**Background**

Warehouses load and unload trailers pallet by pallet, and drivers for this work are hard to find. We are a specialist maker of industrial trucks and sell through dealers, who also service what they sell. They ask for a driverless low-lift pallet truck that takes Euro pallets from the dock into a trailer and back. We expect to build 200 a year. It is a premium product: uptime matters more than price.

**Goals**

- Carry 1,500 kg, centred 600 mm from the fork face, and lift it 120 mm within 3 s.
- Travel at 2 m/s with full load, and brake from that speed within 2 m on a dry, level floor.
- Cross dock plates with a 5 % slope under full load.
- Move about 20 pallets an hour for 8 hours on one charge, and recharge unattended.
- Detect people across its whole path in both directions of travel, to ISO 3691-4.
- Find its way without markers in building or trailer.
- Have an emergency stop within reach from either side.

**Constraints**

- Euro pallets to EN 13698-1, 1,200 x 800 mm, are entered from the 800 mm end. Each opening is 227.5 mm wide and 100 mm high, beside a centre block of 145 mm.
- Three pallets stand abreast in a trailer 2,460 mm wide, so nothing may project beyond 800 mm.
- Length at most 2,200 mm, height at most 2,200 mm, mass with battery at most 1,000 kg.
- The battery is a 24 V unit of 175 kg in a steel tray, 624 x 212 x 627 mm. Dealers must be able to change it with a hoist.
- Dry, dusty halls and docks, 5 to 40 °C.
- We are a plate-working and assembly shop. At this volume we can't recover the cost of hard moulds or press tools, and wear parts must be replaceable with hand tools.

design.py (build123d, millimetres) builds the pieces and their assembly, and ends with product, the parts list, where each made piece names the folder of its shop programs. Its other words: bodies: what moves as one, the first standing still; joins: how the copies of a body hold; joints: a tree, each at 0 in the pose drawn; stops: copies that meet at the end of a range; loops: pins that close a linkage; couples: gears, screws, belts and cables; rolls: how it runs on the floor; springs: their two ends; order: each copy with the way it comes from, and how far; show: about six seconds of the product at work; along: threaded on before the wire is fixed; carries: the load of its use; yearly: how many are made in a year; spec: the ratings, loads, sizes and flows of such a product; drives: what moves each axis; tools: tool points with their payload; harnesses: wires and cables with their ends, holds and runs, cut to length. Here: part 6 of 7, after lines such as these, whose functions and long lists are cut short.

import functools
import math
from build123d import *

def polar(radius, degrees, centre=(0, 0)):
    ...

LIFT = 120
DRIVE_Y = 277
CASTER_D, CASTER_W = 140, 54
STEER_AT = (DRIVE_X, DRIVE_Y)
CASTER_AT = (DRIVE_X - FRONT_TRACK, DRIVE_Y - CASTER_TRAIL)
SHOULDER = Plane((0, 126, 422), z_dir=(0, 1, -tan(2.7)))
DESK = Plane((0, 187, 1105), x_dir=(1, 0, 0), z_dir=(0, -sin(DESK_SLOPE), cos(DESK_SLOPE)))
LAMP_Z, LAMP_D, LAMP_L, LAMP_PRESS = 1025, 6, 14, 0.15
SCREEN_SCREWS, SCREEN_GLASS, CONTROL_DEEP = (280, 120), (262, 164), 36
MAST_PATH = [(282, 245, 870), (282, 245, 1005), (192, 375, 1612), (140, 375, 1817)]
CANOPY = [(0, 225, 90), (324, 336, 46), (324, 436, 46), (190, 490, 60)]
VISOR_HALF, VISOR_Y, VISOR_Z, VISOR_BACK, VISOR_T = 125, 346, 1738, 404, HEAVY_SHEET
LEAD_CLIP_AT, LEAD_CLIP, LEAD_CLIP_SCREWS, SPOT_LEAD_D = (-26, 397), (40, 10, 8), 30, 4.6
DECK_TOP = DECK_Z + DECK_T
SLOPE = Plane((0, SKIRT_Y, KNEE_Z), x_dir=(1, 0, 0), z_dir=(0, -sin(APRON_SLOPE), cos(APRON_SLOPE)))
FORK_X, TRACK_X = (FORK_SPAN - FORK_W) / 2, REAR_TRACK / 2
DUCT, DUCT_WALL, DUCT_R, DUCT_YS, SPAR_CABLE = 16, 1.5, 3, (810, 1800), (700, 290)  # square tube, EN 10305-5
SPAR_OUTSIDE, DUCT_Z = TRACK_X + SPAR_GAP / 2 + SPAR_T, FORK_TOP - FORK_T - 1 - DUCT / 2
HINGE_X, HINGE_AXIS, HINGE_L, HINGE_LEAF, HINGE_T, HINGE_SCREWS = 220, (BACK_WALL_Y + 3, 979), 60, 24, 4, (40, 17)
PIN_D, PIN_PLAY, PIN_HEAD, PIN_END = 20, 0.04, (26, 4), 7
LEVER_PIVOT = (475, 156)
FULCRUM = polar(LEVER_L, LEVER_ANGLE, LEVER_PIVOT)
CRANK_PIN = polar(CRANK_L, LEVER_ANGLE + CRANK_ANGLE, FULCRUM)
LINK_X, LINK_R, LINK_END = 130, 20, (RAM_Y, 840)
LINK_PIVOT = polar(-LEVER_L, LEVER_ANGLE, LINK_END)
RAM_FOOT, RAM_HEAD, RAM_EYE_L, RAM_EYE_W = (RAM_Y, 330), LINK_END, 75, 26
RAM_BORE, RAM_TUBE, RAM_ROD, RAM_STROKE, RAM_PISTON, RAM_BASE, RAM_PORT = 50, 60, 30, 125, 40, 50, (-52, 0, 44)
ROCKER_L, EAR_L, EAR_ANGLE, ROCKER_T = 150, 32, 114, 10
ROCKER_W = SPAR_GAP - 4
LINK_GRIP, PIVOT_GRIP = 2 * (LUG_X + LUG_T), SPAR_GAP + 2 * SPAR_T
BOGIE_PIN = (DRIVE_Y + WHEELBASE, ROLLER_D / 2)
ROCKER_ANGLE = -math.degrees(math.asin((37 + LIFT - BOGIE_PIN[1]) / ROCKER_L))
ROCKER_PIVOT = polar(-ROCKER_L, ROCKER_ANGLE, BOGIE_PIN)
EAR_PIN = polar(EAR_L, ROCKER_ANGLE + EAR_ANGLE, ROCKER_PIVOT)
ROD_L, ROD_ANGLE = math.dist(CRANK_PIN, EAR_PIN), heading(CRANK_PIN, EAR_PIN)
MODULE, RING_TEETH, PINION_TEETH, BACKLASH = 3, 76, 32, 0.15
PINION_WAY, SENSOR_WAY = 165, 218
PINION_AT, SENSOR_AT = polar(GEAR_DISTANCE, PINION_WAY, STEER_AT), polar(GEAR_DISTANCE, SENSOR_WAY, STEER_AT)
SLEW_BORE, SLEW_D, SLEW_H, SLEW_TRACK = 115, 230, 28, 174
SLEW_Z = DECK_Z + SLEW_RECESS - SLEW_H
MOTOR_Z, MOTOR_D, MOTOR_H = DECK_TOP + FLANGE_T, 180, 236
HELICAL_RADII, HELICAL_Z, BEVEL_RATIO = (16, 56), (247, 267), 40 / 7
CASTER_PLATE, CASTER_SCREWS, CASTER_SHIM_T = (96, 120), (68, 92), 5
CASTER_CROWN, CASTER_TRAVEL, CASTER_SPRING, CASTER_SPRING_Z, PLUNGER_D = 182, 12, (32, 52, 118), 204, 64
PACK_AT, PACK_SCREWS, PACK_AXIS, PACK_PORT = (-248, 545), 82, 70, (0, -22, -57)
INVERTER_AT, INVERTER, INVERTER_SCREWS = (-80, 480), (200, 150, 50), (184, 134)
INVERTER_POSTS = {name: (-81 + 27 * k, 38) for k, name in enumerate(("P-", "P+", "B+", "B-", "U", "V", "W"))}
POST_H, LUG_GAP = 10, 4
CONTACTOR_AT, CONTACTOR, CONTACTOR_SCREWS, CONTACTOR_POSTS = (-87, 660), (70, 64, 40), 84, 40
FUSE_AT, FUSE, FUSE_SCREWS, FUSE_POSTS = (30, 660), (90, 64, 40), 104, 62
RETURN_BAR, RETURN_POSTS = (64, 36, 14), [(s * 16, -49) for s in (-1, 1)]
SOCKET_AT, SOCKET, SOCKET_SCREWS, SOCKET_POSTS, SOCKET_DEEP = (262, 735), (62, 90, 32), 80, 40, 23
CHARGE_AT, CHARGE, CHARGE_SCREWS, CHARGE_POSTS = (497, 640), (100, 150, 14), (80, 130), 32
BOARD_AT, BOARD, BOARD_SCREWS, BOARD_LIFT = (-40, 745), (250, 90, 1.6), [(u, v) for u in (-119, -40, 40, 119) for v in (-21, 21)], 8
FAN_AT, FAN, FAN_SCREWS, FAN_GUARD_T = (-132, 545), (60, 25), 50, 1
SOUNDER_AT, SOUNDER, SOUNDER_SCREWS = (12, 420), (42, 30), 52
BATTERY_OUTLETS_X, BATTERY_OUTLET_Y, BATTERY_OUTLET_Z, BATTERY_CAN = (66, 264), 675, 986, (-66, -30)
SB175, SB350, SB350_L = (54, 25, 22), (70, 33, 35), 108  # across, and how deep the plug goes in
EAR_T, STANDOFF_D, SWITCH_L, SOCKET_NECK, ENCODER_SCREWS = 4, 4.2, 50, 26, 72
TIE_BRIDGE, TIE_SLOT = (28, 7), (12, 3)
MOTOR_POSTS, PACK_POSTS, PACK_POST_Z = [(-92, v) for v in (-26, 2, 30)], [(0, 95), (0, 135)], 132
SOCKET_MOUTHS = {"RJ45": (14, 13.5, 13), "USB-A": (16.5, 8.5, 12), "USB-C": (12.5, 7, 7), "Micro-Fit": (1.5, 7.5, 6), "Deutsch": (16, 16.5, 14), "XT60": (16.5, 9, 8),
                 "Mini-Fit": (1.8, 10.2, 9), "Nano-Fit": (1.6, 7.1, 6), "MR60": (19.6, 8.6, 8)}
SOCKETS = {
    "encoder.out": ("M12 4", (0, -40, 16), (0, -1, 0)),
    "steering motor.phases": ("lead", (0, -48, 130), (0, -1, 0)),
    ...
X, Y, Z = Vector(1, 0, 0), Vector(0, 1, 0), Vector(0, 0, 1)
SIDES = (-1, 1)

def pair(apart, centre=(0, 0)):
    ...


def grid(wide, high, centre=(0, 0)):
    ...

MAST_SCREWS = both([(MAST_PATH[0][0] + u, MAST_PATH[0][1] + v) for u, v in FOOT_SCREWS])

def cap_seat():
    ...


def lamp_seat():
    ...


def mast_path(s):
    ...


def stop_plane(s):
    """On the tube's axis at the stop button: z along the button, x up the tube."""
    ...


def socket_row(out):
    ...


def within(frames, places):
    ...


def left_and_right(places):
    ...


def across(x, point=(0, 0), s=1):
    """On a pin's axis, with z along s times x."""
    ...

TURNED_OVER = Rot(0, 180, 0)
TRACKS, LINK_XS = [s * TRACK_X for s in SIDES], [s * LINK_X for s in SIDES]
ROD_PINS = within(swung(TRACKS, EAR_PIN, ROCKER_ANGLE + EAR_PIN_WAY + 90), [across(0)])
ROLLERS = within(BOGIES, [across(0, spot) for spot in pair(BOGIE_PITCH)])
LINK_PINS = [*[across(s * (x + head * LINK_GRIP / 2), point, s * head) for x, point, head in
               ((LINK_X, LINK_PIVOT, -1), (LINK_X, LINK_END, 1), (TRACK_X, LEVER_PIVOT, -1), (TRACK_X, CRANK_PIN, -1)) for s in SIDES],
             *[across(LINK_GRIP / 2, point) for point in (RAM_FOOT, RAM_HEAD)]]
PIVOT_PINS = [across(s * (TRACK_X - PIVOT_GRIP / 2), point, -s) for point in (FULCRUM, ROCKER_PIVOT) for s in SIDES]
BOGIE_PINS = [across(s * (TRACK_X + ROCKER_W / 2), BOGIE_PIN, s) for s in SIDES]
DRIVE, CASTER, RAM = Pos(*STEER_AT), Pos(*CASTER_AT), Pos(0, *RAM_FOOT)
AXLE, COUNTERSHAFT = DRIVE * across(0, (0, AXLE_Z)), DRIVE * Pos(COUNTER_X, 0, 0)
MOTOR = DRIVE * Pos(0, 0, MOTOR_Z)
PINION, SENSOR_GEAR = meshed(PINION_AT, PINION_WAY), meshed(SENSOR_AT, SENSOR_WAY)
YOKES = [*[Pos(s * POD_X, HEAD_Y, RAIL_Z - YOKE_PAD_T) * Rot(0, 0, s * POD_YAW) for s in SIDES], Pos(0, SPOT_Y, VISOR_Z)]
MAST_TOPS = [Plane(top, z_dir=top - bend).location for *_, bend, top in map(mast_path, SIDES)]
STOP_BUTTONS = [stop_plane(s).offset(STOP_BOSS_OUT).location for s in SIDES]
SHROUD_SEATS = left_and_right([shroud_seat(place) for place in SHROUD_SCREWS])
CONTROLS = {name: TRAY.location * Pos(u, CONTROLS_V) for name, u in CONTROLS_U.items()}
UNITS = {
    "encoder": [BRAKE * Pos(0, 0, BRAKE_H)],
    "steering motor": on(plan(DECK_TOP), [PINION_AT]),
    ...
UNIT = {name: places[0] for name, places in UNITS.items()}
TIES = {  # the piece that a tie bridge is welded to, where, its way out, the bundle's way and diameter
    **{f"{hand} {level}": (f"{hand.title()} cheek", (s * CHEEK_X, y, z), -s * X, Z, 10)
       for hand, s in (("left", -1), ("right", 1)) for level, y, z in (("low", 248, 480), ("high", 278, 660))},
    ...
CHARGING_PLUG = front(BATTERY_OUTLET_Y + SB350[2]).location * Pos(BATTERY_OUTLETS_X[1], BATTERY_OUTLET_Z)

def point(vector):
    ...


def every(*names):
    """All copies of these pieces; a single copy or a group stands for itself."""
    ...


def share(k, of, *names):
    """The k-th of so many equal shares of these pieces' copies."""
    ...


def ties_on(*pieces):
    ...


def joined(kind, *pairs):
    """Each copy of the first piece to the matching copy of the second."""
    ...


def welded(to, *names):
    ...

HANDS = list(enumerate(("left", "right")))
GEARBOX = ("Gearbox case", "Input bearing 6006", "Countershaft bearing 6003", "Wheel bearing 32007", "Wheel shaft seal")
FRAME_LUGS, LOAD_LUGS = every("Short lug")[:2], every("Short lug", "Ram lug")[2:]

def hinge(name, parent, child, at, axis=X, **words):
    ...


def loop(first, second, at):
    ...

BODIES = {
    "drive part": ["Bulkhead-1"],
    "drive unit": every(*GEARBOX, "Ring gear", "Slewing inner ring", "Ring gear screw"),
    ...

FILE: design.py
JOINTS = [
    hinge("steer", "drive part", "drive unit", (*STEER_AT, SLEW_Z + SLEW_H / 2), Z, range=[-90, 90]),
    hinge("traction", "drive unit", "drive wheel", AXLE.position),
    hinge("countershaft", "drive unit", "countershaft", COUNTERSHAFT.position + Z * 215, Z),
    hinge("rotor", "drive part", "rotor", MOTOR.position, Z),
    hinge("pinion", "drive part", "pinion", (*PINION_AT, DECK_TOP), Z),
    hinge("sensor gear", "drive part", "sensor gear", (*SENSOR_AT, DECK_TOP), Z),
    {"name": "caster spring", "type": "slide", "on": "drive part", "moves": "caster plunger", "at": [*CASTER_AT, 250], "axis": point(Z), "range": [0, CASTER_TRAVEL]},
    hinge("caster swivel", "caster plunger", "caster fork", (*CASTER_AT, CASTER_CROWN + 8), Z),
    hinge("caster wheel", "caster fork", "caster wheel", (CASTER_AT[0], DRIVE_Y, CASTER_D / 2)),
    hinge("cylinder foot", "drive part", "barrel", (0, *RAM_FOOT)),
    {"name": "lift", "type": "slide", "on": "barrel", "moves": "ram", "at": point(RAM.position + Z * (RAM_BASE + RAM_STROKE + RAM_PISTON)), "axis": point(Z), "range": [-LIFT, 0]},
    hinge("cylinder head", "ram", "load part", (0, *RAM_HEAD)),
    hinge("lever", "load part", "lever", (TRACK_X, *FULCRUM)),
    hinge("lid", "load part", "lid", (0, *HINGE_AXIS), -X, range=[0, 90], holds_by=["Hinge fixed leaf-1", "Hinge moving leaf-1"]),
]
LOOPS = []
COUPLES = [
    {"follows": "countershaft", "drive": "traction", "ratio": BEVEL_RATIO, "between": ["Gearbox countershaft-1", "Gearbox output-1"], "unit": True},
    {"follows": "rotor", "drive": "countershaft", "ratio": -HELICAL_RADII[1] / HELICAL_RADII[0], "between": ["Gearbox input-1", "Gearbox countershaft-1"], "unit": True},
    {"follows": "pinion", "drive": "steer", "ratio": -RING_TEETH / PINION_TEETH, "between": ["Steering pinion-1", "Ring gear-1"]},
    {"follows": "sensor gear", "drive": "steer", "ratio": -RING_TEETH / PINION_TEETH, "between": ["Sensor gear-1", "Ring gear-1"]},
]
WHEELS = [["traction", "Drive tyre-1"], ["caster wheel", "Caster wheel-1"]]
for k, hand in HANDS:
    link, rod, rocker, bogie, button = (f"{hand} {body}" for body in ("link", "push rod", "rocker", "bogie", "stop button"))
    BODIES |= {
        link: share(k, 2, "Upper link", "Link bush"),
        rod: share(k, 2, "Push rod", "Rod sleeve", "Rod eye", "Ear bush", "Rod end", "Rod lock nut"),
        rocker: share(k, 2, "Rocker plate", "Rocker hub", "Rocker bush", "Bogie bush", "Rod pin", "Spring pin"),
        bogie: share(k, 2, "Bogie plate", "Roller axle", "Axle spring pin", "Roller spacer", "Roller shim", "Roller bearing inner ring", "Bogie pin", "Bogie shim", "Bogie circlip"),
        button: share(k, 2, "Stop button head"),
    }
    JOINTS += [
        hinge(link, "load part", link, (LINK_XS[k], *LINK_END)),
        hinge(rod, "lever", rod, (TRACKS[k], *CRANK_PIN)),
        hinge(rocker, "load part", rocker, (TRACKS[k], *ROCKER_PIVOT)),
        hinge(bogie, rocker, bogie, (TRACKS[k], *BOGIE_PIN)),  # it only rocks as far as the floor tilts it
        {"name": button, "type": "slide", "on": "drive part", "moves": button, "at": point(STOP_BUTTONS[k].position), "axis": point(-stop_plane(SIDES[k]).z_dir), "range": [0, 4]},
    ]
    LOOPS += [loop(link, "drive part", (LINK_XS[k], *LINK_PIVOT)), loop("lever", "drive part", (TRACKS[k], *LEVER_PIVOT)), loop(rod, rocker, (TRACKS[k], *EAR_PIN))]
    for j, place in enumerate(("front", "rear"), 2 * k):
        roller = f"{hand} {place} roller"
        BODIES[roller] = share(j, 4, "Roller hub", "Roller tyre", "Roller bearing outer ring")
        JOINTS.append(hinge(roller, bogie, roller, ROLLERS[j].position))
        WHEELS.append([roller, f"Roller tyre-{j + 1}"])

JOINS = [  # welds are MAG fillets; the weld nuts are projection-welded
    *welded("Bulkhead", "Caster deck", "Rear bearer", "Top plate", "Web", "Link lug", "Lever lug", "Lower stop", *FRAME_LUGS),
    *welded("Right cheek", "Front bearer", "Rear bearer", "Corner stay"), *welded("Caster deck", "Left cheek", "Front plate", "Web", "Inner bearer", "Panel rail-1"),
    *welded("Top plate", "Left cheek", "Right cheek", "Side closure", "Panel rail-2"), *welded("Bulkhead", "Side closure"),
    *joined("weld", *zip(every("Tie bridge"), [tie[0] for tie in TIES.values()])),
    *welded("Front plate", "Web", "Front bearer", "Corner stay", "Apron carrier"),
    *welded("Battery floor", "Front wall", "Back wall", "Left side panel", "Right side panel", "Battery guide", "Fork spar"),
    *welded("Front wall", "Left side panel", "Right side panel", "Cross rib", *LOAD_LUGS), *welded("Cross rib", "Left side panel", "Right side panel", *LOAD_LUGS),
    *welded("Back wall", "Left side panel", "Right side panel", "Left fork", "Right fork", "Fork spar", "Battery stop"),
    *welded("Fork spar-1", "Fork duct-1"), *welded("Fork spar-4", "Fork duct-2"),
    *welded("Lever hub", "Lever plate"), *welded("Torsion tube", "Lever plate"), *welded("Rocker hub", "Rocker plate"), *welded("Push rod", "Rod sleeve", "Rod eye"),
    *welded("Guard plate", "Guard bar"),
    *welded("Front band", "Apron", "Left apron wing", "Right apron wing", "Left shelf", "Right shelf"), *welded("Apron", "Left apron wing", "Right apron wing"),
    *welded("Head plate", "Left mast tube", "Right mast tube", "Visor"),
    *joined("press", ("Link bush", "Upper link"), ("Lug bush", "Lever lug"), ("Lever bush", "Lever hub"), ("Rocker bush", "Rocker hub"), ("Ear bush", "Rod eye"),
            ("Bogie bush", "Rocker plate"), ("Coupling hub-1", "Gearbox input"), ("Coupling hub-2", "Traction rotor"), ("Power lamp", "Console front"),
            # wrapped bushes and spring pins come oversize for H7 bores, and are drawn as fitted
            *zip(every("Spring pin"), every("Rocker plate")[1::2]), ("Roller bearing outer ring", "Roller hub"), ("Board standoff", "Board panel")),
    *joined("press", *zip(every("Bezel insert"), ["Console front"] * 4 + ["Console rear"] * 5),
            ("Screen insert", "Bezel")),  # knurled inserts, here and in the shrouds, are melted in
    *joined("press", ("Frame cable bush-1", "Caster deck"), ("Frame cable bush-2", "Bulkhead"), ("Head cable bush", "Canopy rail"), ("Pod cable bush", "Canopy rail"),
            ("Visor cable bush", "Visor"), ("Spar cable bush", "Fork spar"), ("Duct bush", "Fork duct"), ("Tube plug", "Torsion tube"),  # their ribs grip the holes
            *[(f"{name} cable bush-{k + 1}", f"{hand.title()} mast tube") for name in ("Tube", "Mast") for k, hand in HANDS]),
    *joined("press", ("Rail dowel", "Head plate"), ("Lidar dowel", "Lidar pedestal")),
    *joined("snap", ("Left round cap", "Console front"), ("Right round cap", "Console front")),
    *joined("clamp", ("Edge trim-1", "Electronics panel"), ("Edge trim-2", "Board panel")),
    *joined("press", ("Charging plug", "Battery")),  # its sprung contacts grip the socket's
    *joined("glue", ("Lid angle", "Battery lid"), ("Lid magnet", "Battery lid"), ("Clamp pad", "Battery clamp"),
            ("Badge panel", "Hood"), ("Front light band", "Canopy pan"), ("Rear light band", "Canopy pan"), ("Light strip", "Canopy cap")),
]
for k, hand in HANDS:
    Hand = hand.title()
    JOINS += [*welded(f"{Hand} fork", *share(k, 2, "Fork spar", "Fork nose")), *welded(f"{Hand} side panel", *share(k, 2, "Valance", "Battery guide")),
              *welded(f"{Hand} side plate", f"{Hand} apron wing", f"{Hand} shelf"), *welded(f"{Hand} shelf", *share(k, 2, "Side band")),
              *welded(f"{Hand} mast tube", *share(k, 2, "Mast foot", "Stop boss")),
              *welded(f"{Hand} cover bracket", *share(k, 2, "Mast foot", "Weld nut")),
              *[[insert, f"{Hand} camera shroud-1", "press"] for insert in share(k, 2, "Shroud insert")],
              *joined("press", *zip(share(k, 2, "Axle spring pin"), 2 * share(k, 2, "Bogie plate")))]


# ---------------------------------------------------------------- order of assembly
def first(*names):
    return {"put": every(*names)}


def put(way, travel, *names):
    return {"put": every(*names), "from": [round(v, 6) + 0.0 for v in way], "travel": travel}


def led(moves, *names):
    """Brought in by several straight moves, listed from its place outward."""
    return {"put": every(*names), "path": [point(move) for move in moves]}


def in_turn(way, travel, *names):
    return [put(way, travel, name) for name in names]


def reached(move, out, *names):
    """One after the other, into a place inside the frame: the last short move, and the way to the open side."""
    return [led([move, out * 450], name) for name in names]


def sideways(travel, *names):
    """The first half of these copies from the left, the second from the right."""
    return [put(s * X, travel, *half) for s, half in zip(SIDES, (names[:len(names) // 2], names[len(names) // 2:]))]


def axially(places, travel, names, s=1):
    return [put(s * Plane(place).z_dir, travel, name) for place, name in zip(places, names)]


def pin_up(kind, pins, *numbers):
    travel = {"Link": LINK_GRIP, "Pivot": PIVOT_GRIP, "Bogie": ROCKER_W}[kind] + 2 * PIN_END
    return [step for k in numbers for part, way, s in (("pin", travel, 1), ("shim", 12, -1), ("circlip", 12, -1)) for step in axially([pins[k - 1]], way, [f"{kind} {part}-{k}"], s)]


def group(name, *steps):
    return {"group": name, "steps": list(steps)}


def roller_steps(j):
    bearings = [share(2 * j + end, 8, "Roller bearing inner ring", "Roller bearing outer ring") for end in (0, 1)]
    return group(f"roller {j + 1}", first(*share(j, 4, "Roller hub", "Roller tyre")), put(-X, 30, *bearings[0]), put(X, 100, *share(j, 4, "Roller spacer")),
                 put(X, 30, *bearings[1]), put(X, 100, *share(j, 4, "Roller axle")), *sideways(20, *share(j, 4, "Roller shim")))


def linkage_steps(k, hand):
    """One fork's push rod, rocker and bogie, built on the bench."""
    mine = lambda *names: share(k, 2, *names)
    along = Vector(0, *polar(1, ROD_ANGLE))
    return [
        roller_steps(2 * k), roller_steps(2 * k + 1),
        group(f"{hand} bogie", first(mine("Bogie plate")[0]), *in_turn(X, 30, f"@roller {2 * k + 1}", f"@roller {2 * k + 2}", mine("Bogie plate")[1]),
              put(Z, 50, *mine("Axle spring pin"))),
        group(f"{hand} rocker", first(*mine("Rocker hub")), *[step for name in ("Rocker plate", "Rocker bush", "Bogie bush") for step in sideways(40, *mine(name))],
              put(-Z, 150, f"@{hand} bogie"), *pin_up("Bogie", BOGIE_PINS, k + 1)),
        group(f"{hand} linkage", first(*mine("Push rod")), put(along, 40, *mine("Rod eye")), *in_turn(-along, 40, *mine("Rod sleeve", "Rod lock nut")),
              put(-along, 60, *mine("Rod end", "Rod end ball")), *sideways(40, *mine("Ear bush")), put(Y + Z * -1.5, 200, f"@{hand} rocker"),
              put(X, 120, *mine("Rod pin")), put(-Plane(ROD_PINS[k]).y_dir, 50, *mine("Spring pin"))),
    ]


def shroud_steps(k, hand):
    seats, camera = SHROUD_SEATS[2 * k:2 * k + 2], Plane(UNITS["depth camera"][k]).z_dir
    return group(f"{hand} shroud", first(f"{hand.title()} camera shroud"), *axially(seats, 20, share(k, 2, "Shroud insert")),
                 put(camera, 50, *share(k, 2, "Depth camera")), led([camera * -10, Vector(0, 150, -40)], *share(k, 2, "Depth camera screw")))


ORDER = [
    first("Bulkhead"), *in_turn(-Y, 400, "Link lug", "Caster deck", "Web", "Front plate", "Apron carrier"), put(Y, 150, *FRAME_LUGS, "Lever lug"),
    put(Z, 60, "Inner bearer", "Front bearer", "Rear bearer", "Panel rail-1"), put(Z, 100, "Top plate"), put(-Y, 100, "Panel rail-2"),
    # the lugs are reamed in line now, before the cheeks and lower stops close the ends of their axes
    *sideways(60, *every("Side closure")), *sideways(100, "Left cheek", "Right cheek"), put(Y, 150, "Lower stop"), put(-Z, 200, "Corner stay"),
    led([X * 10, Y * -300], *ties_on("Left cheek")), led([X * -10, Y * -300], *ties_on("Right cheek")), led([X * 10, Z * -300], *ties_on("Web")),
    put(-Y, 400, *ties_on("Bulkhead")), led([Z * -50, Y * -300], *ties_on("Top plate")),
    *sideways(40, *every("Lug bush")[::-1]), *reached(Z * 40, -Y, "Frame cable bush-1"), put(Y, 40, "Frame cable bush-2"),

    put(-Y, 420, "Power pack"), put(Y, 100, "Power pack screw"),
    *in_turn(-Y, 420, "Inverter", "Inverter screw", "Contactor", "Fuse block", "Switchgear screw", "Bus bar", "Bus bar screw"),
    *in_turn(Y, 150, "Battery socket", "Battery socket screw"),
    group("drive unit", first(*GEARBOX, "Gearbox input", "Gearbox countershaft", "Gearbox output"), put(X, 150, "Drive wheel centre", "Drive tyre"), put(X, 60, "Wheel bolt"),
          led([X * 15, Z * 60], "Coupling key-1"), *in_turn(Z, 60, "Coupling hub-1", "Ring gear"), put(Z, 60, "Slewing inner ring", "Slewing outer ring"), put(Z, 80, "Ring gear screw")),
    group("motor", first("Traction stator", "Traction rotor"), *in_turn(-Z, 120, "Motor flange", "Motor screw"), led([X * 15, Z * -60], "Coupling key-2"), put(-Z, 60, "Coupling hub-2"),
          put(Z, 100, "Brake flange", "Brake body", "Brake disc"), *in_turn(Z, 80, "Brake screw", "Motor encoder", "Encoder screw")),
    group("steering motor", first("Steering motor", "Steering shaft"), put(Plane(PINION).x_dir, 50, "Pinion key")),
    group("angle sensor", first("Angle sensor", "Angle sensor shaft"), put(Plane(SENSOR_GEAR).x_dir, 50, "Sensor gear key")),
    group("drive module", first("Drive deck"), put(-Z, 100, "@drive unit"), *in_turn(Z, 100, "Slewing ring screw", "Coupling sleeve", "@motor"), put(Z, 360, "Flange screw"),
          put(Vector(*polar(1, PINION_WAY)), 150, "Steering pinion"), put(Z, 90, "@steering motor"), put(Z, 230, "Steering motor screw"),
          put(Vector(*polar(1, SENSOR_WAY)), 200, "Sensor gear"), *in_turn(Z, 90, "@angle sensor", "Angle sensor screw"),
          *in_turn(-Z, 300, "Pinion washer", "Pinion screw", "Sensor gear washer", "Sensor gear screw")),
    put(-Z, 650, "@drive module"), *[led([Z * 340, Y * -450], bolt) for bolt in every("Deck bolt")],
    put(-Z, 350, "Caster shim"), put(-Z, 350, "Caster housing", "Caster plunger", "Caster spring", "Caster fork", "Caster wheel"),
    *[led([Z * -35, Vector(-u, v) * 0.45, Z * -300], screw) for screw, (u, v) in zip(every("Caster screw"), grid(*CASTER_SCREWS))],
    *[group(f"{hand} link", first(*share(k, 2, "Upper link")), put(X, 40, *share(k, 2, "Link bush"))) for k, hand in HANDS],
    *in_turn(Y, 300, "@left link", "@right link"), *pin_up("Link", LINK_PINS, 1, 2),
    *[led([X * s * 60, Z * -20, Y * -450], copy) for k, s in enumerate(SIDES) for copy in share(k, 2, "Proximity switch", "Switch nut")],
    put(Y, 150, "Cylinder barrel", "Cylinder rod"), *pin_up("Link", LINK_PINS, 9),
    group("rear scanner", first("Scanner bracket"), put(-Z, 60, "Safety scanner-3"), put(Z, 60, "Rear scanner screw")), put(-Z, 160, "@rear scanner"), put(Y, 60, "Scanner bracket screw"),

    group("panel", first("Electronics panel"), put(Y, 30, *ties_on("Electronics panel")), put(Z, 30, "Edge trim-1"),
          *in_turn(-Y, 80, "Safety controller", "Converter", "Steering controller", "Sounder", "Panel unit screw", "Fan", "Fan guard", "Fan screw")),
    group("board panel", first("Board panel"), put(Y, 30, *ties_on("Board panel")), put(Y, 30, "Board standoff"), put(-Z, 30, "Edge trim-2"), *in_turn(-Y, 80, "Interface board", "Board screw")),
    *in_turn(-Y, 300, "@panel", "Panel foot screw", "@board panel", "Panel top screw"), *in_turn(Z, 200, "Computer", "Computer screw"),

    group("skirt", first("Front band"), *in_turn(Z, 60, "Apron", "Left apron wing", "Right apron wing"),
          *sideways(150, "Left side plate", "Right side plate"), *sideways(150, "Left shelf", "Right shelf"), put(-Z, 100, "Side band"),
          put(-Z, 120, *every("Safety scanner")[:2]), put(Z, 30, "Scanner screw"), *[put(s * X - Y, 50, f"Scanner cover-{k + 1}") for k, s in enumerate(SIDES)],
          put(-Y, 20, "Cover front screw"), *sideways(20, *every("Cover side screw")),
          put(Z * 0.3 - Y, 80, "Skirt insert"), put(-Y, 20, *share(0, 2, "Skirt insert screw")), put(SLOPE.z_dir, 20, *share(1, 2, "Skirt insert screw"))),
    put(-Y, 400, "@skirt"), put(-Y, 20, "Apron screw"), put(SLOPE.z_dir, 20, "Slope screw"), put(Y, 150, "Skirt shim"),
    *sideways(40, *every("Side plate screw")), *sideways(40, *every("Skirt washer")), *sideways(40, *every("Skirt bolt")),
    group("guard", first("Guard plate"), put(-Z, 60, "Guard bar")), put(-Z, 130, "@guard"), put(-Z, 120, "Guard bolt"),

    group("rail", first("Lidar pedestal"), put(Z, 30, "Lidar dowel"), *in_turn(-Z, 40, "Canopy rail", "Pedestal screw")),
    group("mast", first("Head plate"), *in_turn(-Z, 30, "Left mast tube", "Right mast tube", "Mast foot"), put(-Y, 100, "Visor"),
          *sideways(40, "Left cover bracket", "Right cover bracket"), put(Y, 15, "Weld nut"), *axially(STOP_BUTTONS, 30, every("Stop boss")),
          *sideways(20, *every("Tube cable bush")[::-1]), *axially(MAST_TOPS, 20, every("Mast cable bush")), put(Y, 20, "Visor cable bush"),
          put(-Y, 50, "SLAM camera"), put(Y, 80, "SLAM camera screw"), put(Y, 30, "Lead clip"), put(-Z, 30, "Lead clip screw"),
          *in_turn(Z, 80, "Rail dowel", "Rail spacer", "Canopy pan", "@rail", "Rail screw", "Canopy post", "Head cable bush", "Pod cable bush", "Front light band", "Rear light band"),
          *in_turn(-Z, 60, "Yoke pad", "Yoke", "Pod yoke screw", "Spot yoke", "Spot yoke screw"),
          *[put(s * X + Y, 120, f"Sensor pod-{k + 1}") for k, s in enumerate(SIDES)], put(-Z, 60, "Blue spot", "Blue spot lens"),
          *axially(within(YOKES, [across(0)]), 70, every("Yoke bolt")), *axially(within(YOKES, [across(0)]), 20, every("Yoke nut"), -1)),
    put(Z, 200, "@mast"), *[led([Z * 140, Y * math.copysign(300, y - MAST_PATH[0][1])], screw) for screw, (_, y) in zip(every("Mast screw"), MAST_SCREWS)],
    *[put(stop_plane(s).z_dir, 30, *share(k, 2, "Stop button base", "Stop button head")) for k, s in enumerate(SIDES)],
    *[put(stop_plane(s).z_dir, 40, *share(k, 2, "Stop button screw")) for k, s in enumerate(SIDES)],
    group("canopy cap", first("Canopy cap"), put(-Z, 30, "Light strip")), *in_turn(Z, 80, "@canopy cap", "Canopy screw", "Lidar", "Lidar screw"),

    shroud_steps(*HANDS[0]), shroud_steps(*HANDS[1]),
    group("console front", first("Console front"), put(DESK.z_dir, 20, *every("Bezel insert")[:4]), *in_turn(-Y, 150, "@left shroud", "@right shroud"),
          put(lamp_seat().z_dir, 30, "Power lamp"), put(SHOULDER.z_dir, 30, "Shroud screw")),
    group("console rear", first("Console rear"), put(DESK.z_dir, 20, *every("Bezel insert")[4:])),
    put(Y, 200, "@console rear"), put(-Y, 300, "@console front"), *sideways(40, *every("Screw cup")), *sideways(40, *every("Console screw")),
    group("bezel", first("Bezel"), put(DESK.z_dir, 20, "Screen insert"), put(DESK.z_dir, 60, "Touchscreen", "Touchscreen glass"), put(DESK.z_dir, 20, "Screen screw"),
          put(DESK.z_dir, 60, "Key switch", "Pendant socket", "Push button", "Mode selector"), put(-DESK.z_dir, 50, "Control nut")),
    *in_turn(DESK.z_dir, 60, "Rim spacer", "@bezel", "Bezel screw", "Rim screw"),

    *linkage_steps(*HANDS[0]), *linkage_steps(*HANDS[1]),
    group("lever", first("Torsion tube"), *sideways(60, "Lever plate-2", "Lever plate-3"), *sideways(60, "Lever plate-1", "Lever plate-4"),
          *sideways(120, *every("Lever hub")), *[step for k, _ in HANDS for step in sideways(40, *share(k, 2, "Lever bush"))],
          *sideways(20, *every("Tube plug")), *in_turn(-Z, 120, "@left linkage", "@right linkage"), *pin_up("Link", LINK_PINS, 7, 8)),
    group("back wall", first("Back wall"), put(-Y, 30, "Battery stop")),
    *[group(f"{hand} spar", first(spar), put(SIDES[k] * X, 30, f"Fork duct-{k + 1}", *ties_on(spar))) for (k, hand), spar in zip(HANDS, every("Fork spar")[::3])],
    group("load part", first("Battery floor"), put(Z, 50, "Battery guide"), put(-Y, 50, "Front wall"), put(-Y, 100, *LOAD_LUGS), put(-Y, 100, "Cross rib"), put(Y, 50, "@back wall"),
          put(-Z, 250, "Fork spar-2", "Fork spar-3"), *in_turn(-Z, 250, "@left spar", "@right spar"), put(Y, 1300, "Left fork", "Right fork"), put(-Z, 80, "Fork nose"),
          # lugs and spars are reamed in line now, before the side panels and valances close the ends of their axes
          *sideways(60, "Left side panel", "Right side panel"), put(-Z, 250, "Valance"),
          put(-Z, 250, *ties_on("Battery floor")), put(-Y, 250, *ties_on("Front wall")), led([X * -50, Y * -200], *ties_on("Right side panel")),
          led([Y * -20, Z * -200], "Pallet camera", "Load sensor"), put(Y, 30, "Pallet camera screw", "Load sensor screw"),
          *[led([X * s * 15, Y * 40, Z * -200], bush) for bush, s in zip(every("Spar cable bush"), 2 * SIDES)],
          *[led([Y * s * -12, Z * -100], bush) for bush, s in zip(every("Duct bush"), 2 * SIDES)], put(-Z, 60, "Tip sensor"), put(Z, 30, "Tip sensor screw"),
          *in_turn(-Y, 40, "Lid switch", "Lid switch screw"), *in_turn(X, 50, "Charging contacts", "Contact screw"), put(-X, 50, "Contact nut"),
          put(-Z, 300, "@lever"), *pin_up("Pivot", PIVOT_PINS, 1, 2, 3, 4)),
    put(Y, 300, "@load part"), *pin_up("Link", LINK_PINS, 5, 6),
    *[step for k, s in ((3, -1), (4, 1), (10, 1)) for part, way in (("pin", 65), ("shim", -12), ("circlip", -12)) for step in reached(X * s * way, Z, f"Link {part}-{k}")],

    *[group(f"{hand} clamp", first(f"Battery clamp-{k + 1}"), put(-Z, 10, f"Clamp pad-{k + 1}")) for k, hand in HANDS],
    put(Z, 720, "Battery"), *in_turn(Z, 80, "@left clamp", "@right clamp"), *in_turn(Y, 30, "Battery clamp washer", "Battery clamp screw"), led([Y * -38, Z * 100], "Charging plug"),
    group("lid", first("Battery lid"), put(-Z, 60, "Lid angle", "Lid magnet"), put(-Z, 60, "Hinge fixed leaf", "Hinge moving leaf"), put(Y, 20, "Lid screw")), put(Z, 120, "@lid"), put(Y, 30, "Hinge screw"),
    group("hood", first("Hood"), put(-Y, 20, "Badge panel")), put(-Y, 350, "@hood"), *in_turn(-Y, 40, "Hood washer", "Hood screw"),
    *axially(left_and_right([cap_seat()]), 14, ["Left round cap", "Right round cap"], -1),
]


def lift_to(lift):
    """The floor keeps the bogies level while the rockers swing."""
    swing = -ROCKER_ANGLE - math.degrees(math.asin((ROCKER_PIVOT[1] + lift - BOGIE_PIN[1]) / ROCKER_L))
    return {"lift": lift, "left bogie": round(-swing, 1) + 0.0, "right bogie": round(-swing, 1) + 0.0}


SHOW = [
    *[{"move": lift_to(-LIFT * k / 6), "seconds": 0.2, "steady": True} for k in range(1, 7)],
    {"move": {"traction": 360}, "seconds": 1.3}, {"move": {"steer": 90}, "seconds": 1.2}, {"move": {"steer": 0}, "seconds": 1.2}, {"move": {"traction": 0}, "seconds": 1.3},
    *[{"move": lift_to(-LIFT * k / 6), "seconds": 0.35, "steady": True} for k in range(5, -1, -1)],
]

# ---------------------------------------------------------------- wiring
# BAT   battery, 24 V, 100 A for an hour, 300 A peak: SB175 plug, 200 A fuse, contactor, inverter, then traction motor (U, V, W) and pump motor (P+, P-).
#       20 A branch fuses feed the steering controller and the DC/DC converter; all return by the fuse block's negative bar.
#       The steering motor takes 15 A, 17 A at peak, through 30 A contacts and 2.5 mm2; its Hall sensors have a plug of their own.
#       A 5 A branch ahead of the contactor feeds the inverter's key input, which powers its logic and precharges its DC link.
#       The key switch wakes the battery. The charging contacts feed it with 225 A; its charge switch keeps them dead off the station.
#       Both leads plug into the top of the battery, right under the lid.
# +24V  DC/DC converter, 24 V, 12 A, to J1 of the interface board, which fuses three rails:
# +24C  7.5 A: computer (J2); it feeds lidar, pods and pallet camera by PoE, and the other cameras and the screen by USB.
# +24S  5 A: safety controller (J13) and through it brake, contactor and lowering valve; scanners (J7, J8, J12), encoders (J9, J10), lift, load and tip sensors (J11, J12).
# +24L  2 A: blue spot (J4), light strip (J5) and sounder (J10), each through a MOSFET, the fan (J1) and the power lamp (J6).
# The safety controller reads (J3) both stop buttons and the lid switch (J14), in series in the channels STOP_A and STOP_B, the three scanners, wheel speed,
# steering angle and both tip sensors (CANopen Safety), both ends of the lift, the mode selector and the pendant's two enabling contacts.
# From these it picks the scanners' fields by two of the four FIELD lines. From 115 beyond the forks, raised or down, the tip sensors see the whole path;
# the rear scanner guards the room between them, and beside them when they are raised. With the forks down the truck is held to 0.3 m/s.
# The safety controller blocks driverless travel forks first until a tip sensor with the necessary rating is found.
# On a stop it drops (J13) STO_A and STO_B at both drives (J10, J11), CONTACTOR, both poles of the brake (J9) and VALVE, until the reset button (J6) is pressed.
# VALVE is the lowering valve's only supply (J11); the computer's MOSFET lies in its return, so the forks sink only while both agree.
# The contactor closes only after its mirror contact has shown it open (CONTACTOR_OPEN) and the inverter's link is charged (LINK_READY).
# CAN links computer, safety controller, drives, angle and tip sensors, battery and pendant; Ethernet brings the computer the safety controller's state and the scanners' ranges.
CAN, STO, FIELDS = ["CAN_H", "CAN_L"], ["STO_A", "STO_B"], [f"FIELD_{k}" for k in (1, 2, 3, 4)]
ENABLE, LIFT_ENDS = ["ENABLE_A", "ENABLE_B"], ["LIFT_TOP", "LIFT_DOWN"]


def scanner_pins(letter):
    return ["+24S", f"OSSD_{letter}1", "GND", f"OSSD_{letter}2", *FIELDS]


# No housing comes twice on the board but the two scanners', whose pins match and whose leads reach only their own; the supply's is of another family.
BOARD_PLUGS = {  # housing, place, and the nets of each far end in the order of its pins; round plugs follow CiA 303-1 for CAN and IEC 60947-5-2 for the lift switches
    "J1": ("Mini-Fit 2x4", (-52, -34), {"converter": ["+24V"] * 3 + ["GND"] * 3, "fan": ["GND", "+24L"]}),
    "J2": ("Micro-Fit 2x10", (30, 34), {"computer": ["+24C"] * 3 + ["RED", "GREEN", "BLUE", "SPOT", "HORN", "LOWER", "START"] + ["GND"] * 3 + ["MODE", *LIFT_ENDS, "LOAD", *CAN]}),
    "J3": ("Micro-Fit 2x11", (14, -34), {"safety": ["STOP_A1", "STOP_A4", "STOP_B1", "STOP_B4", *[f"OSSD_{letter}{k}" for letter in "LRF" for k in (1, 2)], "ENC_A", "ENC_B",
                                                    "RESET", "MODE", *ENABLE, *CAN, "LINK_READY", "CONTACTOR_OPEN", *LIFT_ENDS]}),
    "J4": ("Micro-Fit 2x3", (-104, 34), {"stop": ["STOP_A1", "STOP_A2", "STOP_B1", "STOP_B2"], "lamp": ["+24L", "SPOT_LOW"]}),
    "J5": ("Micro-Fit 2x5", (104, 34), {"stop": ["STOP_A2", "STOP_A3", "STOP_B2", "STOP_B3"], "lamp": ["+24L", "RED_LOW", "GREEN_LOW", "BLUE_LOW"]}),
    "J6": ("Micro-Fit 2x8", (-45, 34), {"key": ["KEY_1", "KEY_2"], "pendant": ["+24S", "GND", *CAN, *ENABLE], "start": ["+24S", "START"], "reset": ["+24S", "RESET"],
                                        "mode": ["+24S", "MODE"], "power lamp": ["+24L", "GND"]}),
    "J7": ("Micro-Fit 2x4", (-75, -34), {"scanner": scanner_pins("L")}),
    "J8": ("Micro-Fit 2x4", (70, 34), {"scanner": scanner_pins("R")}),
    "J9": ("Micro-Fit 1x6", (109, -34), {"encoder": ["+24S", "ENC_A", "GND", "ENC_B"], "brake": ["BRAKE", "BRAKE_RETURN"]}),
    "J10": ("Micro-Fit 2x6", (84, -34), {"steering drive": [*STO, "GND", *CAN], "angle sensor": [None, "+24S", "GND", *CAN], "sounder": ["+24L", "HORN_LOW"]}),
    "J11": ("Micro-Fit 2x9", (-104, -34), {"inverter": [*STO, "GND", "LINK_READY", *CAN], "contactor": ["CONTACTOR", "GND", "+24S", "CONTACTOR_OPEN"], "valve": ["VALVE", "LOWER_LOW"],
                                           "top switch": ["+24S", None, "GND", "LIFT_TOP"], "down switch": ["+24S", None, "GND", "LIFT_DOWN"]}),
    "J12": ("Micro-Fit 2x12", (66, -14), {"load sensor": ["+24S", "LOAD", "GND"], "battery": ["KEY_1", "KEY_2", "GND", *CAN], "scanner": scanner_pins("F"),
                                          **{f"{hand} tip": ["+24S", "CAN_H", "GND", "CAN_L"] for _, hand in HANDS}}),
    "J13": ("Micro-Fit 2x7", (-24, -34), {"safety": ["+24S", "+24S", "GND", "GND", "BRAKE", "BRAKE_RETURN", "STO_A", *FIELDS, "CONTACTOR", "STO_B", "VALVE"]}),
    "J14": ("Micro-Fit 2x2", (46, -34), {"lid": ["STOP_A3", "STOP_A4", "STOP_B3", "STOP_B4"]}),
}
AMPS = {"+24V": 3.2, "+24C": 1.7, "BRAKE": 1.25, "BRAKE_RETURN": 1.25, "CONTACTOR": 0.5, "VALVE": 0.75, "LOWER_LOW": 0.75, "SPOT_LOW": 0.42, "RED_LOW": 0.2, "GREEN_LOW": 0.2, "BLUE_LOW": 0.2}
SUPPLY_AMPS = {"converter": 3.2, "computer": 1.7, "safety": 1.5, "lamp": 0.6, "contactor": 0.5, "scanner": 0.2}
UNIT_PIECES = {"encoder": "Motor encoder", "pack": "Power pack", "fuses": "Fuse block", "safety": "Safety controller", "steering drive": "Steering controller",
               "scanner": "Safety scanner", "slam camera": "SLAM camera", "spot": "Blue spot", "pod": "Sensor pod", "screen": "Touchscreen", "brake": "Brake body",
               "motor": "Traction stator", "stop button": "Stop button base"}
ETHERNET, USB = {"kind": "Cat6", "d": 5.5, "amps": 0.2}, {"kind": "USB cable", "d": 4, "amps": 0.6}


def end(copy, frame, kind, spot, out, row=None, **words):
    way = lambda v: point((frame * Pos(*v)).position - frame.position)
    return {"on": copy, "by": kind, "at": point((frame * Pos(*spot)).position), "out": way(out), "row": way(row or socket_row(tuple(out))), **words}


def plug(name, k=0, **words):
    """A flat plug seats on the floor of its socket."""
    unit, (kind, mouth, out) = name.split(".")[0], SOCKETS[name]
    seat = Vector(mouth) - Vector(out) * SOCKET_MOUTHS.get(kind.split()[0], (0, 0, 0))[2]
    return end(f"{UNIT_PIECES.get(unit, unit.capitalize())}-{k + 1}", UNITS[unit][k], kind, seat, out, **words)


def cable_lug(copy, frame, spot, base, out):
    return end(copy, frame, "ring M8", (*spot, base + POST_H), out, Z)


def tie(name):
    _, spot, out, along, d = TIES[name]
    return {"tie": f"Tie bridge-{list(TIES).index(name) + 1}", "at": point(Vector(spot) + out * (TIE_BRIDGE[1] + d / 2)), "along": point(along)}


def breakout(at, along):
    return {"at": point(at), "along": point(along)}


def harness(name, after, ends, runs, wires=(), cables=(), **loose):
    """A run that begins with a word for a cover gets that cover."""
    vias = [[stop if isinstance(stop, (str, int)) else point(stop) for stop in run] for run in runs]
    return {"name": name, "after": after, "ends": ends, "holds": {stop: tie(stop) for run in runs for stop in run if isinstance(stop, str) and stop in TIES} | loose,
            "runs": [{"via": via[1:], "cover": via[0]} if via[0] in ("braid", "twisted") else via for via in vias], "wires": list(wires), "cables": list(cables)}


def power_lead(net, after, start, finish, size, amps, *way):
    return harness(f"Lead {net}", after, {"a": start, "b": finish}, [["a", *way, "b"]], [[net, "a.1", "b.1", size, amps]])


def feed(name, start, finish, mm2, amps, *way):
    wires = [["BAT_FUSED", "a.1", "b.1", f"{mm2} mm2 silicone red", amps], ["BAT-", "a.2", "b.2", f"{mm2} mm2 silicone black", amps]]
    return harness(name, BAY_DONE if finish.startswith("inverter") else "Panel foot screw-1", {"a": plug(start), "b": plug(finish)}, [["twisted", "a", *way, "b"]], wires)


def patch_lead(port, laid_after, far, kind, *way, **words):
    return harness(port.capitalize(), laid_after, {"a": plug(f"computer.{port}", keyed="numbered", **words), "b": far}, [["a", *way, "b"]], cables=[{**kind, "from": "a", "to": "b"}])


def loom(name, refs, after, far, runs, jackets={}, cables=(), **loose):
    """From plugs of the board: a jacketed cable to each end that jackets names, single wires to the others."""
    wires, cables, near = [], list(cables), {ref: {"board": "Interface board-1", "ref": ref, "keyed": "by its number of ways"} for ref in refs.split()}
    for ref in near:
        pin = 0
        for unit, nets in BOARD_PLUGS[ref][2].items():
            cores = []
            for k, (net, colour) in enumerate(zip(nets, ("brown", "white", "blue", "black", "grey", "violet", "yellow", "green", "orange") * 3)):
                if not net:
                    continue
                pin += 1
                amps = AMPS.get(net, SUPPLY_AMPS.get(unit, 0.1) if net in ("GND", "+24S", "+24L") else 0.02)
                cores.append([net, str(pin), str(k + 1), colour, amps])
                if unit not in jackets:
                    colour = "red" if net[0] == "+" else "black" if net == "GND" else colour.replace("black", "pink")
                    wires.append([net, f"{ref}.{pin}", f"{unit}.{k + 1}", f"{0.75 if amps > 1.5 else 0.34} mm2 {colour}", amps])
            if unit in jackets:
                cables.append({"kind": f"{len(cores)}x0.34 {jackets[unit]}", "from": ref, "to": unit, "cores": cores})
    return harness(name, after, near | far, runs, wires, cables, **loose)


def steering_lead(port, size, amps, colours, *way):
    ends = {"a": plug(f"steering drive.{port}"), "b": plug(f"steering motor.{port}", pitch=9 / len(colours))}
    wires = [[net, f"a.{k}", f"b.{k}", f"{size} mm2 silicone {colour}", amps] for k, (net, colour) in enumerate(colours.items(), 1)]
    return harness(f"Steering {port}", "Panel foot screw-1", ends, [["braid", "a", *way, "b"]], wires)


def in_tube(s, low, high, dx=0, dy=0):
    """Points up the inside of a mast tube."""
    path = mast_path(s)
    spot = lambda z: next(a + (b - a) * ((z - a.Z) / (b.Z - a.Z)) for a, b in zip(path, path[1:]) if z <= b.Z)
    return [spot(z) + Vector(s * dx, dy) for z in (low, *[z for z in (1005, 1300, 1612) if low < z < high], high)]


def handed(s, *points):
    return [(s * x, y, z) for x, y, z in points]


def inverter_lug(name):
    return cable_lug("Inverter-1", UNIT["inverter"], INVERTER_POSTS[name], INVERTER[2], Y)


def socket_lug(s, out):
    return cable_lug("Battery socket-1", UNIT["socket"] * TURNED_OVER, (0, s * SOCKET_POSTS / 2), SOCKET_NECK, out)


def mast_loom(k, lamp, lengths, *to_lamp, **holds):
    s, ref = SIDES[k], f"J{4 + k}"
    *below, fork = in_tube(s, 880, 1150, 9, 8)
    return loom(f"{HANDS[k][1].title()} mast", ref, "Mast screw-8", {"stop": plug("stop button.contacts", k), "lamp": lamp},
                [["braid", ref, lengths[0], (BOARD_AT[0] + s * 130, 165, 785), *handed(s, (235, 200, 785), (285, 248, 825)), *below, "fork"], ["fork", lengths[1], "stop"],
                 ["fork", lengths[2], *in_tube(s, 1300, 1815, 4, 10), *to_lamp, "lamp"]], {"lamp": "cable"}, fork=breakout(fork, stop_plane(s).x_dir), **holds)


def scanner_loom(k, lengths, to_board):
    s, ref, hand = SIDES[k], f"J{7 + k}", HANDS[k][1]
    ends = {"scanner": plug("scanner.io", k, keyed="A-coded"), "net": plug("scanner.net", k, keyed="D-coded"), "port": plug(f"computer.{hand} scanner", keyed="numbered")}
    return loom(f"{hand.title()} scanner", ref, "Skirt bolt-2", ends,
                [["scanner", lengths[0], "fork"], ["net", lengths[1], "fork"], ["fork", lengths[2], f"{hand} low", lengths[3], f"{hand} high"],
                 [f"{hand} high", lengths[4], *to_board, ref], [f"{hand} high", lengths[5], *handed(s, (315, 215, 770), (190, 160, 835), (85, 150, 872)), "port"]],
                {"scanner": "screened cable"}, [{**ETHERNET, "from": "net", "to": "port"}], fork=breakout((s * 303, 140, 355), Vector(s * 0.15, 0.6, 0.8)))


def tip_runs(k, length, *to_spar):
    """Through both spars of a fork, above the lever, and on through the duct."""
    s, hand, (y, z) = SIDES[k], HANDS[k][1], SPAR_CABLE
    through = handed(s, (TRACK_X - PIVOT_GRIP / 2, y, z), (SPAR_OUTSIDE, y, z), (298, y - 25, z - 15), (292, y - 45, z - 62), (268, y - 5, z - 95))
    duct = handed(s, *[(SPAR_OUTSIDE + DUCT / 2, along, DUCT_Z) for along in DUCT_YS], (257, 1845, DUCT_Z), (215, 1890, DUCT_Z))
    return [["floor", length, *to_spar, *through, f"{hand} spar"], [f"{hand} spar", 1172, *duct, f"{hand} tip"]]


MOTOR_LUGS = [cable_lug("Traction stator-1", MOTOR, spot, MOTOR_H + 4, -X) for spot in MOTOR_POSTS]
RETURN_LUGS = [cable_lug("Fuse block-1", UNIT["fuses"], spot, RETURN_BAR[2], s * X) for s, spot in zip(SIDES, RETURN_POSTS)]
PUMP_LUGS = [cable_lug("Power pack-1", UNIT["pack"], spot, PACK_POST_Z, X) for spot in PACK_POSTS]
CHARGE_LUGS = [cable_lug("Charging contacts-1", UNIT["contacts"] * TURNED_OVER, spot, 6, Y) for spot in pair(CHARGE_POSTS)]
CONTROL_PIECES = {"key": "Key switch-1", "pendant": "Pendant socket-1", "start": "Push button-1", "reset": "Push button-2", "mode": "Mode selector-1"}
PLUS, MINUS, PHASE, BAY_DONE, PANEL_DONE = "50 mm2 silicone red", "50 mm2 silicone black", "50 mm2 silicone orange", "Switch nut-2", "Computer screw-1"
HARNESSES = [
    harness("Battery lead", "Link circlip-10", {"a": end("Battery-1", Pos(), "SB175", (BATTERY_OUTLETS_X[0], BATTERY_OUTLET_Y + SB175[2], BATTERY_OUTLET_Z), -Y, after="Battery clamp screw-1"),
                                                "b": end("Battery socket-1", UNIT["socket"], "SB175", (0, SOCKET_DEEP - SOCKET[1] / 2, SOCKET[2] / 2), -Y)},
            [["a", 395, (66, 520, 975), (66, 488, 870), "wall", 515, (80, 520, 580), (165, 490, 505), (250, 462, 560), "b"]], [["BAT+", "a.1", "b.1", PLUS, 100], ["BAT-", "a.2", "b.2", MINUS, 100]]),

    harness("Charging lead", "Contact nut-1", {"a": end("Charging plug-1", CHARGING_PLUG, "lead", (0, 0, SB350_L), Z, pitch=35, after="Charging plug-1"), "plus": CHARGE_LUGS[0], "minus": CHARGE_LUGS[1]},
            [["a", 305, (272, 515, 978), (325, 485, 890), "side"], ["side", 155, "plus"], ["side", 155, (326, 478, 725), "minus"]],
            [["CHARGE+", "a.1", "plus.1", "70 mm2 silicone red", 225], ["CHARGE-", "a.2", "minus.1", "70 mm2 silicone black", 225]]),
    power_lead("BAT+", BAY_DONE, socket_lug(1, -X), cable_lug("Fuse block-1", UNIT["fuses"], (FUSE_POSTS / 2, 0), FUSE[2], X), PLUS, 100, 230, (200, 398, 725), (150, 385, 670)),
    power_lead("BAT-", BAY_DONE, socket_lug(-1, -Y), RETURN_LUGS[1], MINUS, 100, 175, (240, 402, 628), "bulkhead", 110),
    power_lead("B-", BAY_DONE, RETURN_LUGS[0], inverter_lug("B-"), MINUS, 100, 150, (-62, 370, 595)),
    power_lead("B+", BAY_DONE, cable_lug("Contactor-1", UNIT["contactor"], (-CONTACTOR_POSTS / 2, 0), CONTACTOR[2], -Y), inverter_lug("B+"), PLUS, 100, 125, (-107, 345, 590)),
    power_lead("U", BAY_DONE, inverter_lug("U"), MOTOR_LUGS[0], PHASE, 110, 275, (-45, 315, 595), (30, 262, 615)),
    power_lead("V", BAY_DONE, inverter_lug("V"), MOTOR_LUGS[1], PHASE, 110, 235, (-18, 328, 595), (45, 285, 620)),
    power_lead("W", BAY_DONE, inverter_lug("W"), MOTOR_LUGS[2], PHASE, 110, 195, (10, 340, 592), (60, 312, 620)),
    power_lead("P-", BAY_DONE, inverter_lug("P-"), PUMP_LUGS[0], MINUS, 45, 195, (-165, 305, 605)),
    power_lead("P+", BAY_DONE, inverter_lug("P+"), PUMP_LUGS[1], PLUS, 45, 250, (-140, 320, 620), (-175, 285, 675)),
    harness("Lift hose", "Link circlip-9", {"a": end("Power pack-1", UNIT["pack"], "fitting", PACK_PORT, -Y), "b": end("Cylinder barrel-1", RAM, "fitting", RAM_PORT, -X)},
            [["a", 310, (-235, 478, 430), (-160, 492, 378), "b"]], cables=[{"kind": "hydraulic hose DN6, 225 bar", "d": 13.4, "from": "a", "to": "b"}]),
    feed("Converter feed", "fuses.converter", "converter.in", 2.5, 11, 605, (0, 340, 745), (-60, 262, 690), (-95, 255, 500), (-165, 245, 435), (-205, 228, 420)),
    feed("Steering feed", "fuses.steering", "steering drive.power", 2.5, 15, 300, (55, 340, 745), (68, 265, 665), (68, 226, 655)),
    feed("Key feed", "fuses.key", "inverter.key", 1, 1, 260, (128, 372, 628), (105, 375, 560), (85, 390, 495)),
    steering_lead("phases", 2.5, 15, {"STEER_U": "brown", "STEER_V": "orange", "STEER_W": "yellow"}, 160, (130, 216, 522), (112, 242, 500), (80, 243, 488)),
    steering_lead("halls", 0.25, 0.02, {"HALL_5V": "red", "HALL_0V": "black", "HALL_1": "green", "HALL_2": "blue", "HALL_3": "white"},
                  145, (122, 220, 554), (110, 242, 535), (80, 245, 523)),
    harness("Motor sensor", BAY_DONE, {"a": plug("inverter.sensor", keyed="numbered"), "b": plug("motor.sensor")}, [["a", 185, (5, 268, 450), (70, 257, 450), "b"]],
            cables=[{"kind": "5x0.25 screened cable", "from": "a", "to": "b", "cores": [[net, str(k), str(k), colour, 0.02] for k, (net, colour) in enumerate(zip(
                ("MOTOR_5V", "MOTOR_A", "MOTOR_0V", "MOTOR_B", "MOTOR_HEAT"), ("brown", "white", "blue", "black", "grey")), 1)]}]),

    loom("Supply", "J1", PANEL_DONE, {"converter": plug("converter.out"), "fan": end("Fan-1", UNIT["fan"], "lead", (18, FAN[0] / 2, 12), Y)},
         [["braid", "J1", 280, (-92, 170, 680), (-104, 178, 540), "converter"], ["twisted", "J1", 170, (-100, 178, 690), (-114, 205, 620), "fan"]]),
    loom("Computer", "J2", PANEL_DONE, {"computer": plug("computer.io")}, [["braid", "J2", 180, (-10, 160, 795), (-10, 165, 865), "computer"]]),
    loom("Safety inputs", "J3", PANEL_DONE, {"safety": plug("safety.in")}, [["braid", "J3", 145, (-26, 168, 680), "safety"]]),
    loom("Safety outputs", "J13", PANEL_DONE, {"safety": plug("safety.out")}, [["braid", "J13", 145, (-60, 165, 685), "safety"]]),
    mast_loom(0, plug("spot.lead"), (555, 165, 965), (-105, 388, 1862), (-62, 391, 1815), (-48, 372, 1780), (-30, 366, 1754), "clip", 150, (-12, 428, 1738), (26, 424, 1710),
              clip={"by": "Lead clip-1", "at": [*LEAD_CLIP_AT, VISOR_Z + VISOR_T + SPOT_LEAD_D / 2], "along": point(Y)}),
    mast_loom(1, end("Light strip-1", UNIT["strip"], "lead", (100, CANOPY[-1][1] - 17, -2), -Z), (635, 175, 875), (125, 405, 1858), (105, 452, 1845)),
    loom("Console", "J6", "Console screw-4", {name: end(copy, CONTROLS[name], "solder", (0, 0, -CONTROL_DEEP), -Z, pitch=3) for name, copy in CONTROL_PIECES.items()}
         | {"power lamp": end("Power lamp-1", lamp_seat().location, "lead", (0, 0, -LAMP_L), -Z)},
         [["braid", "J6", 180, (-80, 155, 810), "fork"], ["fork", 160, "key"], ["fork", 140, "pendant"], ["fork", 140, "start"], ["fork", 180, "reset"], ["fork", 230, "mode"],
          ["fork", 160, "power lamp"]], fork=breakout((-45, 130, 915), Z)),
    scanner_loom(0, (97, 105, 180, 190, 380, 485), [(-305, 215, 745), (-200, 160, 735), (-135, 150, 715)]),
    scanner_loom(1, (105, 100, 180, 190, 465, 485), [(305, 215, 745), (170, 150, 760), (60, 145, 775)]),
    loom("Brake and encoder", "J9", PANEL_DONE, {"encoder": plug("encoder.out"), "brake": plug("brake.lead")},
         [["J9", 220, (95, 155, 705), (185, 155, 684), "encoder"], ["J9", 200, (95, 165, 692), (170, 172, 654), "brake"]], {"encoder": "screened cable", "brake": "cable"}),
    loom("Steering", "J10", PANEL_DONE, {"steering drive": plug("steering drive.control"), "angle sensor": plug("angle sensor.out", keyed="numbered"),
                                         "sounder": end("Sounder-1", UNIT["sounder"], "lead", (0, SOUNDER[0] / 2, 22), Y)},
         [["twisted", "J10", 140, (42, 178, 690), (40, 200, 635), "steering drive"], ["J10", 305, (52, 150, 680), (85, 160, 540), "angle sensor"],
          ["twisted", "J10", 300, (34, 172, 685), (14, 185, 520), "sounder"]], {"angle sensor": "screened cable"}),
    loom("Power bay", "J11", PANEL_DONE, {"inverter": plug("inverter.control"), "contactor": plug("contactor.coil", keyed="black"), "valve": plug("pack.valve", keyed="grey"),
                                          **{name: end(f"Proximity switch-{k + 1}", UNITS["lift sensor"][k], "M12 4", (0, 0, SWITCH_L), Z, keyed="numbered")
                                             for k, name in enumerate(("top switch", "down switch"))}},
         [["braid", "J11", 160, (-141, 165, 682), (-140, 215, 650), "fork"], ["twisted", "fork", 265, (-120, 285, 600), (-135, 295, 475), "inverter"],
          ["fork", 235, (-175, 285, 655), (-225, 240, 650), (-268, 245, 645), "valve"], ["fork", 130, "contactor"], ["fork", 140, (-128, 290, 678), "panel high"],
          ["panel high", 285, (-95, 262, 790), (5, 320, 755), "down switch"], ["panel high", 185, (-100, 262, 805), "roof", 120, "top switch"]],
         {"contactor": "cable", "valve": "cable", "top switch": "cable", "down switch": "cable"}, fork=breakout((-140, 255, 650), Y)),
    loom("Load part", "J12 J14", "Battery-1", {"load sensor": plug("load sensor.lead"), "battery": plug("battery.can"), "camera": plug("pallet camera.net"),
                                               "port": plug("computer.pallet camera", keyed="numbered"), "scanner": plug("scanner.io", 2, keyed="A-coded"),
                                               "net": plug("scanner.net", 2, keyed="D-coded"), "net port": plug("computer.rear scanner", keyed="numbered"),
                                               "lid": plug("lid switch.contacts"), **{f"{hand} tip": plug("tip sensor.can", k, fitted_in_place=True) for k, hand in HANDS}},
         [["braid", "fork", 228, (14, 160, 638), (20, 118, 684), (26, 160, 731), "J12"], ["fork", 150, (8, 172, 645), (0, 150, 676), (6, 172, 709), "J14"],
          ["fork", 365, (34, 135, 660), (42, 118, 720), (30, 130, 830), "port"], ["fork", 410, (42, 135, 655), (52, 112, 720), (46, 118, 850), "net port"],
          ["braid", "fork", 190, (12, 245, 636), (-15, 275, 602), "panel low", 243, (-75, 268, 435), (-100, 290, 360), "web high", 124, "web low"],
          ["web high", 240, (-75, 300, 255), (-5, 355, 270), "scanner"], ["web high", 210, (-80, 312, 258), (-30, 368, 265), "net"],
          ["braid", "web low", 264, (-100, 440, 258), (-92, 530, 290), "floor"],
          ["floor", 195, (-72, 675, 298), (-12, 700, 245), "load sensor"], ["floor", 320, (-65, 695, 265), (-20, 645, 230), (25, 630, 275), "camera"],
          *tip_runs(0, 465, (-88, 675, 305)), *tip_runs(1, 635, (-68, 685, 310), (10, 700, 315), (80, 700, 300)),
          ["floor", 405, (-45, 685, 312), (-5, 630, 312), (-40, 555, 305), (-62, 520, 350), "wall low", 161, "wall middle", 161, "wall high"],
          ["wall high", 315, (-66, 497, 870), (-66, 520, 965), "battery"], ["wall high", 245, (-54, 497, 865), (-15, 525, 915), "lid"]],
         {"load sensor": "robot cable", "lid": "robot cable", "scanner": "screened cable", **dict.fromkeys(("battery", "left tip", "right tip"), "screened robot cable")},
         [{**ETHERNET, "kind": "Cat6 robot cable", "from": "camera", "to": "port"}, {**ETHERNET, "from": "net", "to": "net port"}], fork=breakout((14, 205, 636), Y)),

    patch_lead("lidar", "Mast screw-8", end("Lidar-1", UNIT["lidar"], "lead", (0, 0, 0), -Z), ETHERNET,
               1335, (-255, 241, 905), *in_tube(-1, 960, 1815, 9, -8), (-105, 368, 1862), (-45, 375, 1852)),
    patch_lead("slam camera", "Mast screw-8", plug("slam camera.usb"), USB, 1335, (255, 249, 905), *in_tube(1, 960, 1815, -8, 6), (100, 386, 1858), (62, 393, 1815), (48, 396, 1782)),
    *[patch_lead(f"{hand} pod", "Mast screw-8", plug("pod.lead", k), ETHERNET,
                 1335, *handed(SIDES[k], (255, 243, 912)), *in_tube(SIDES[k], 960, 1815, -6, -8), *handed(SIDES[k], (162, 360, 1865), (200, 355, 1819))) for k, hand in HANDS],
    *[patch_lead(f"{hand} depth camera", f"Depth camera screw-{2 * k + 2}", plug("depth camera.usb", k), USB,
                 265, *handed(SIDES[k], (120, 165, 925), (215, 195, 960), (252, 160, 965)), after="Console screw-4") for k, hand in HANDS],
    patch_lead("safety link", PANEL_DONE, plug("safety.net"), ETHERNET, 385, (-40, 145, 865), (-60, 130, 730), (-64, 180, 650)),
    patch_lead("screen", "Console screw-4", plug("screen.usb"), {**USB, "amps": 2}, 220, (25, 160, 935), (40, 205, 1010)),
]

PAYLOAD_KG, LOAD_CENTRE = 1500, 600
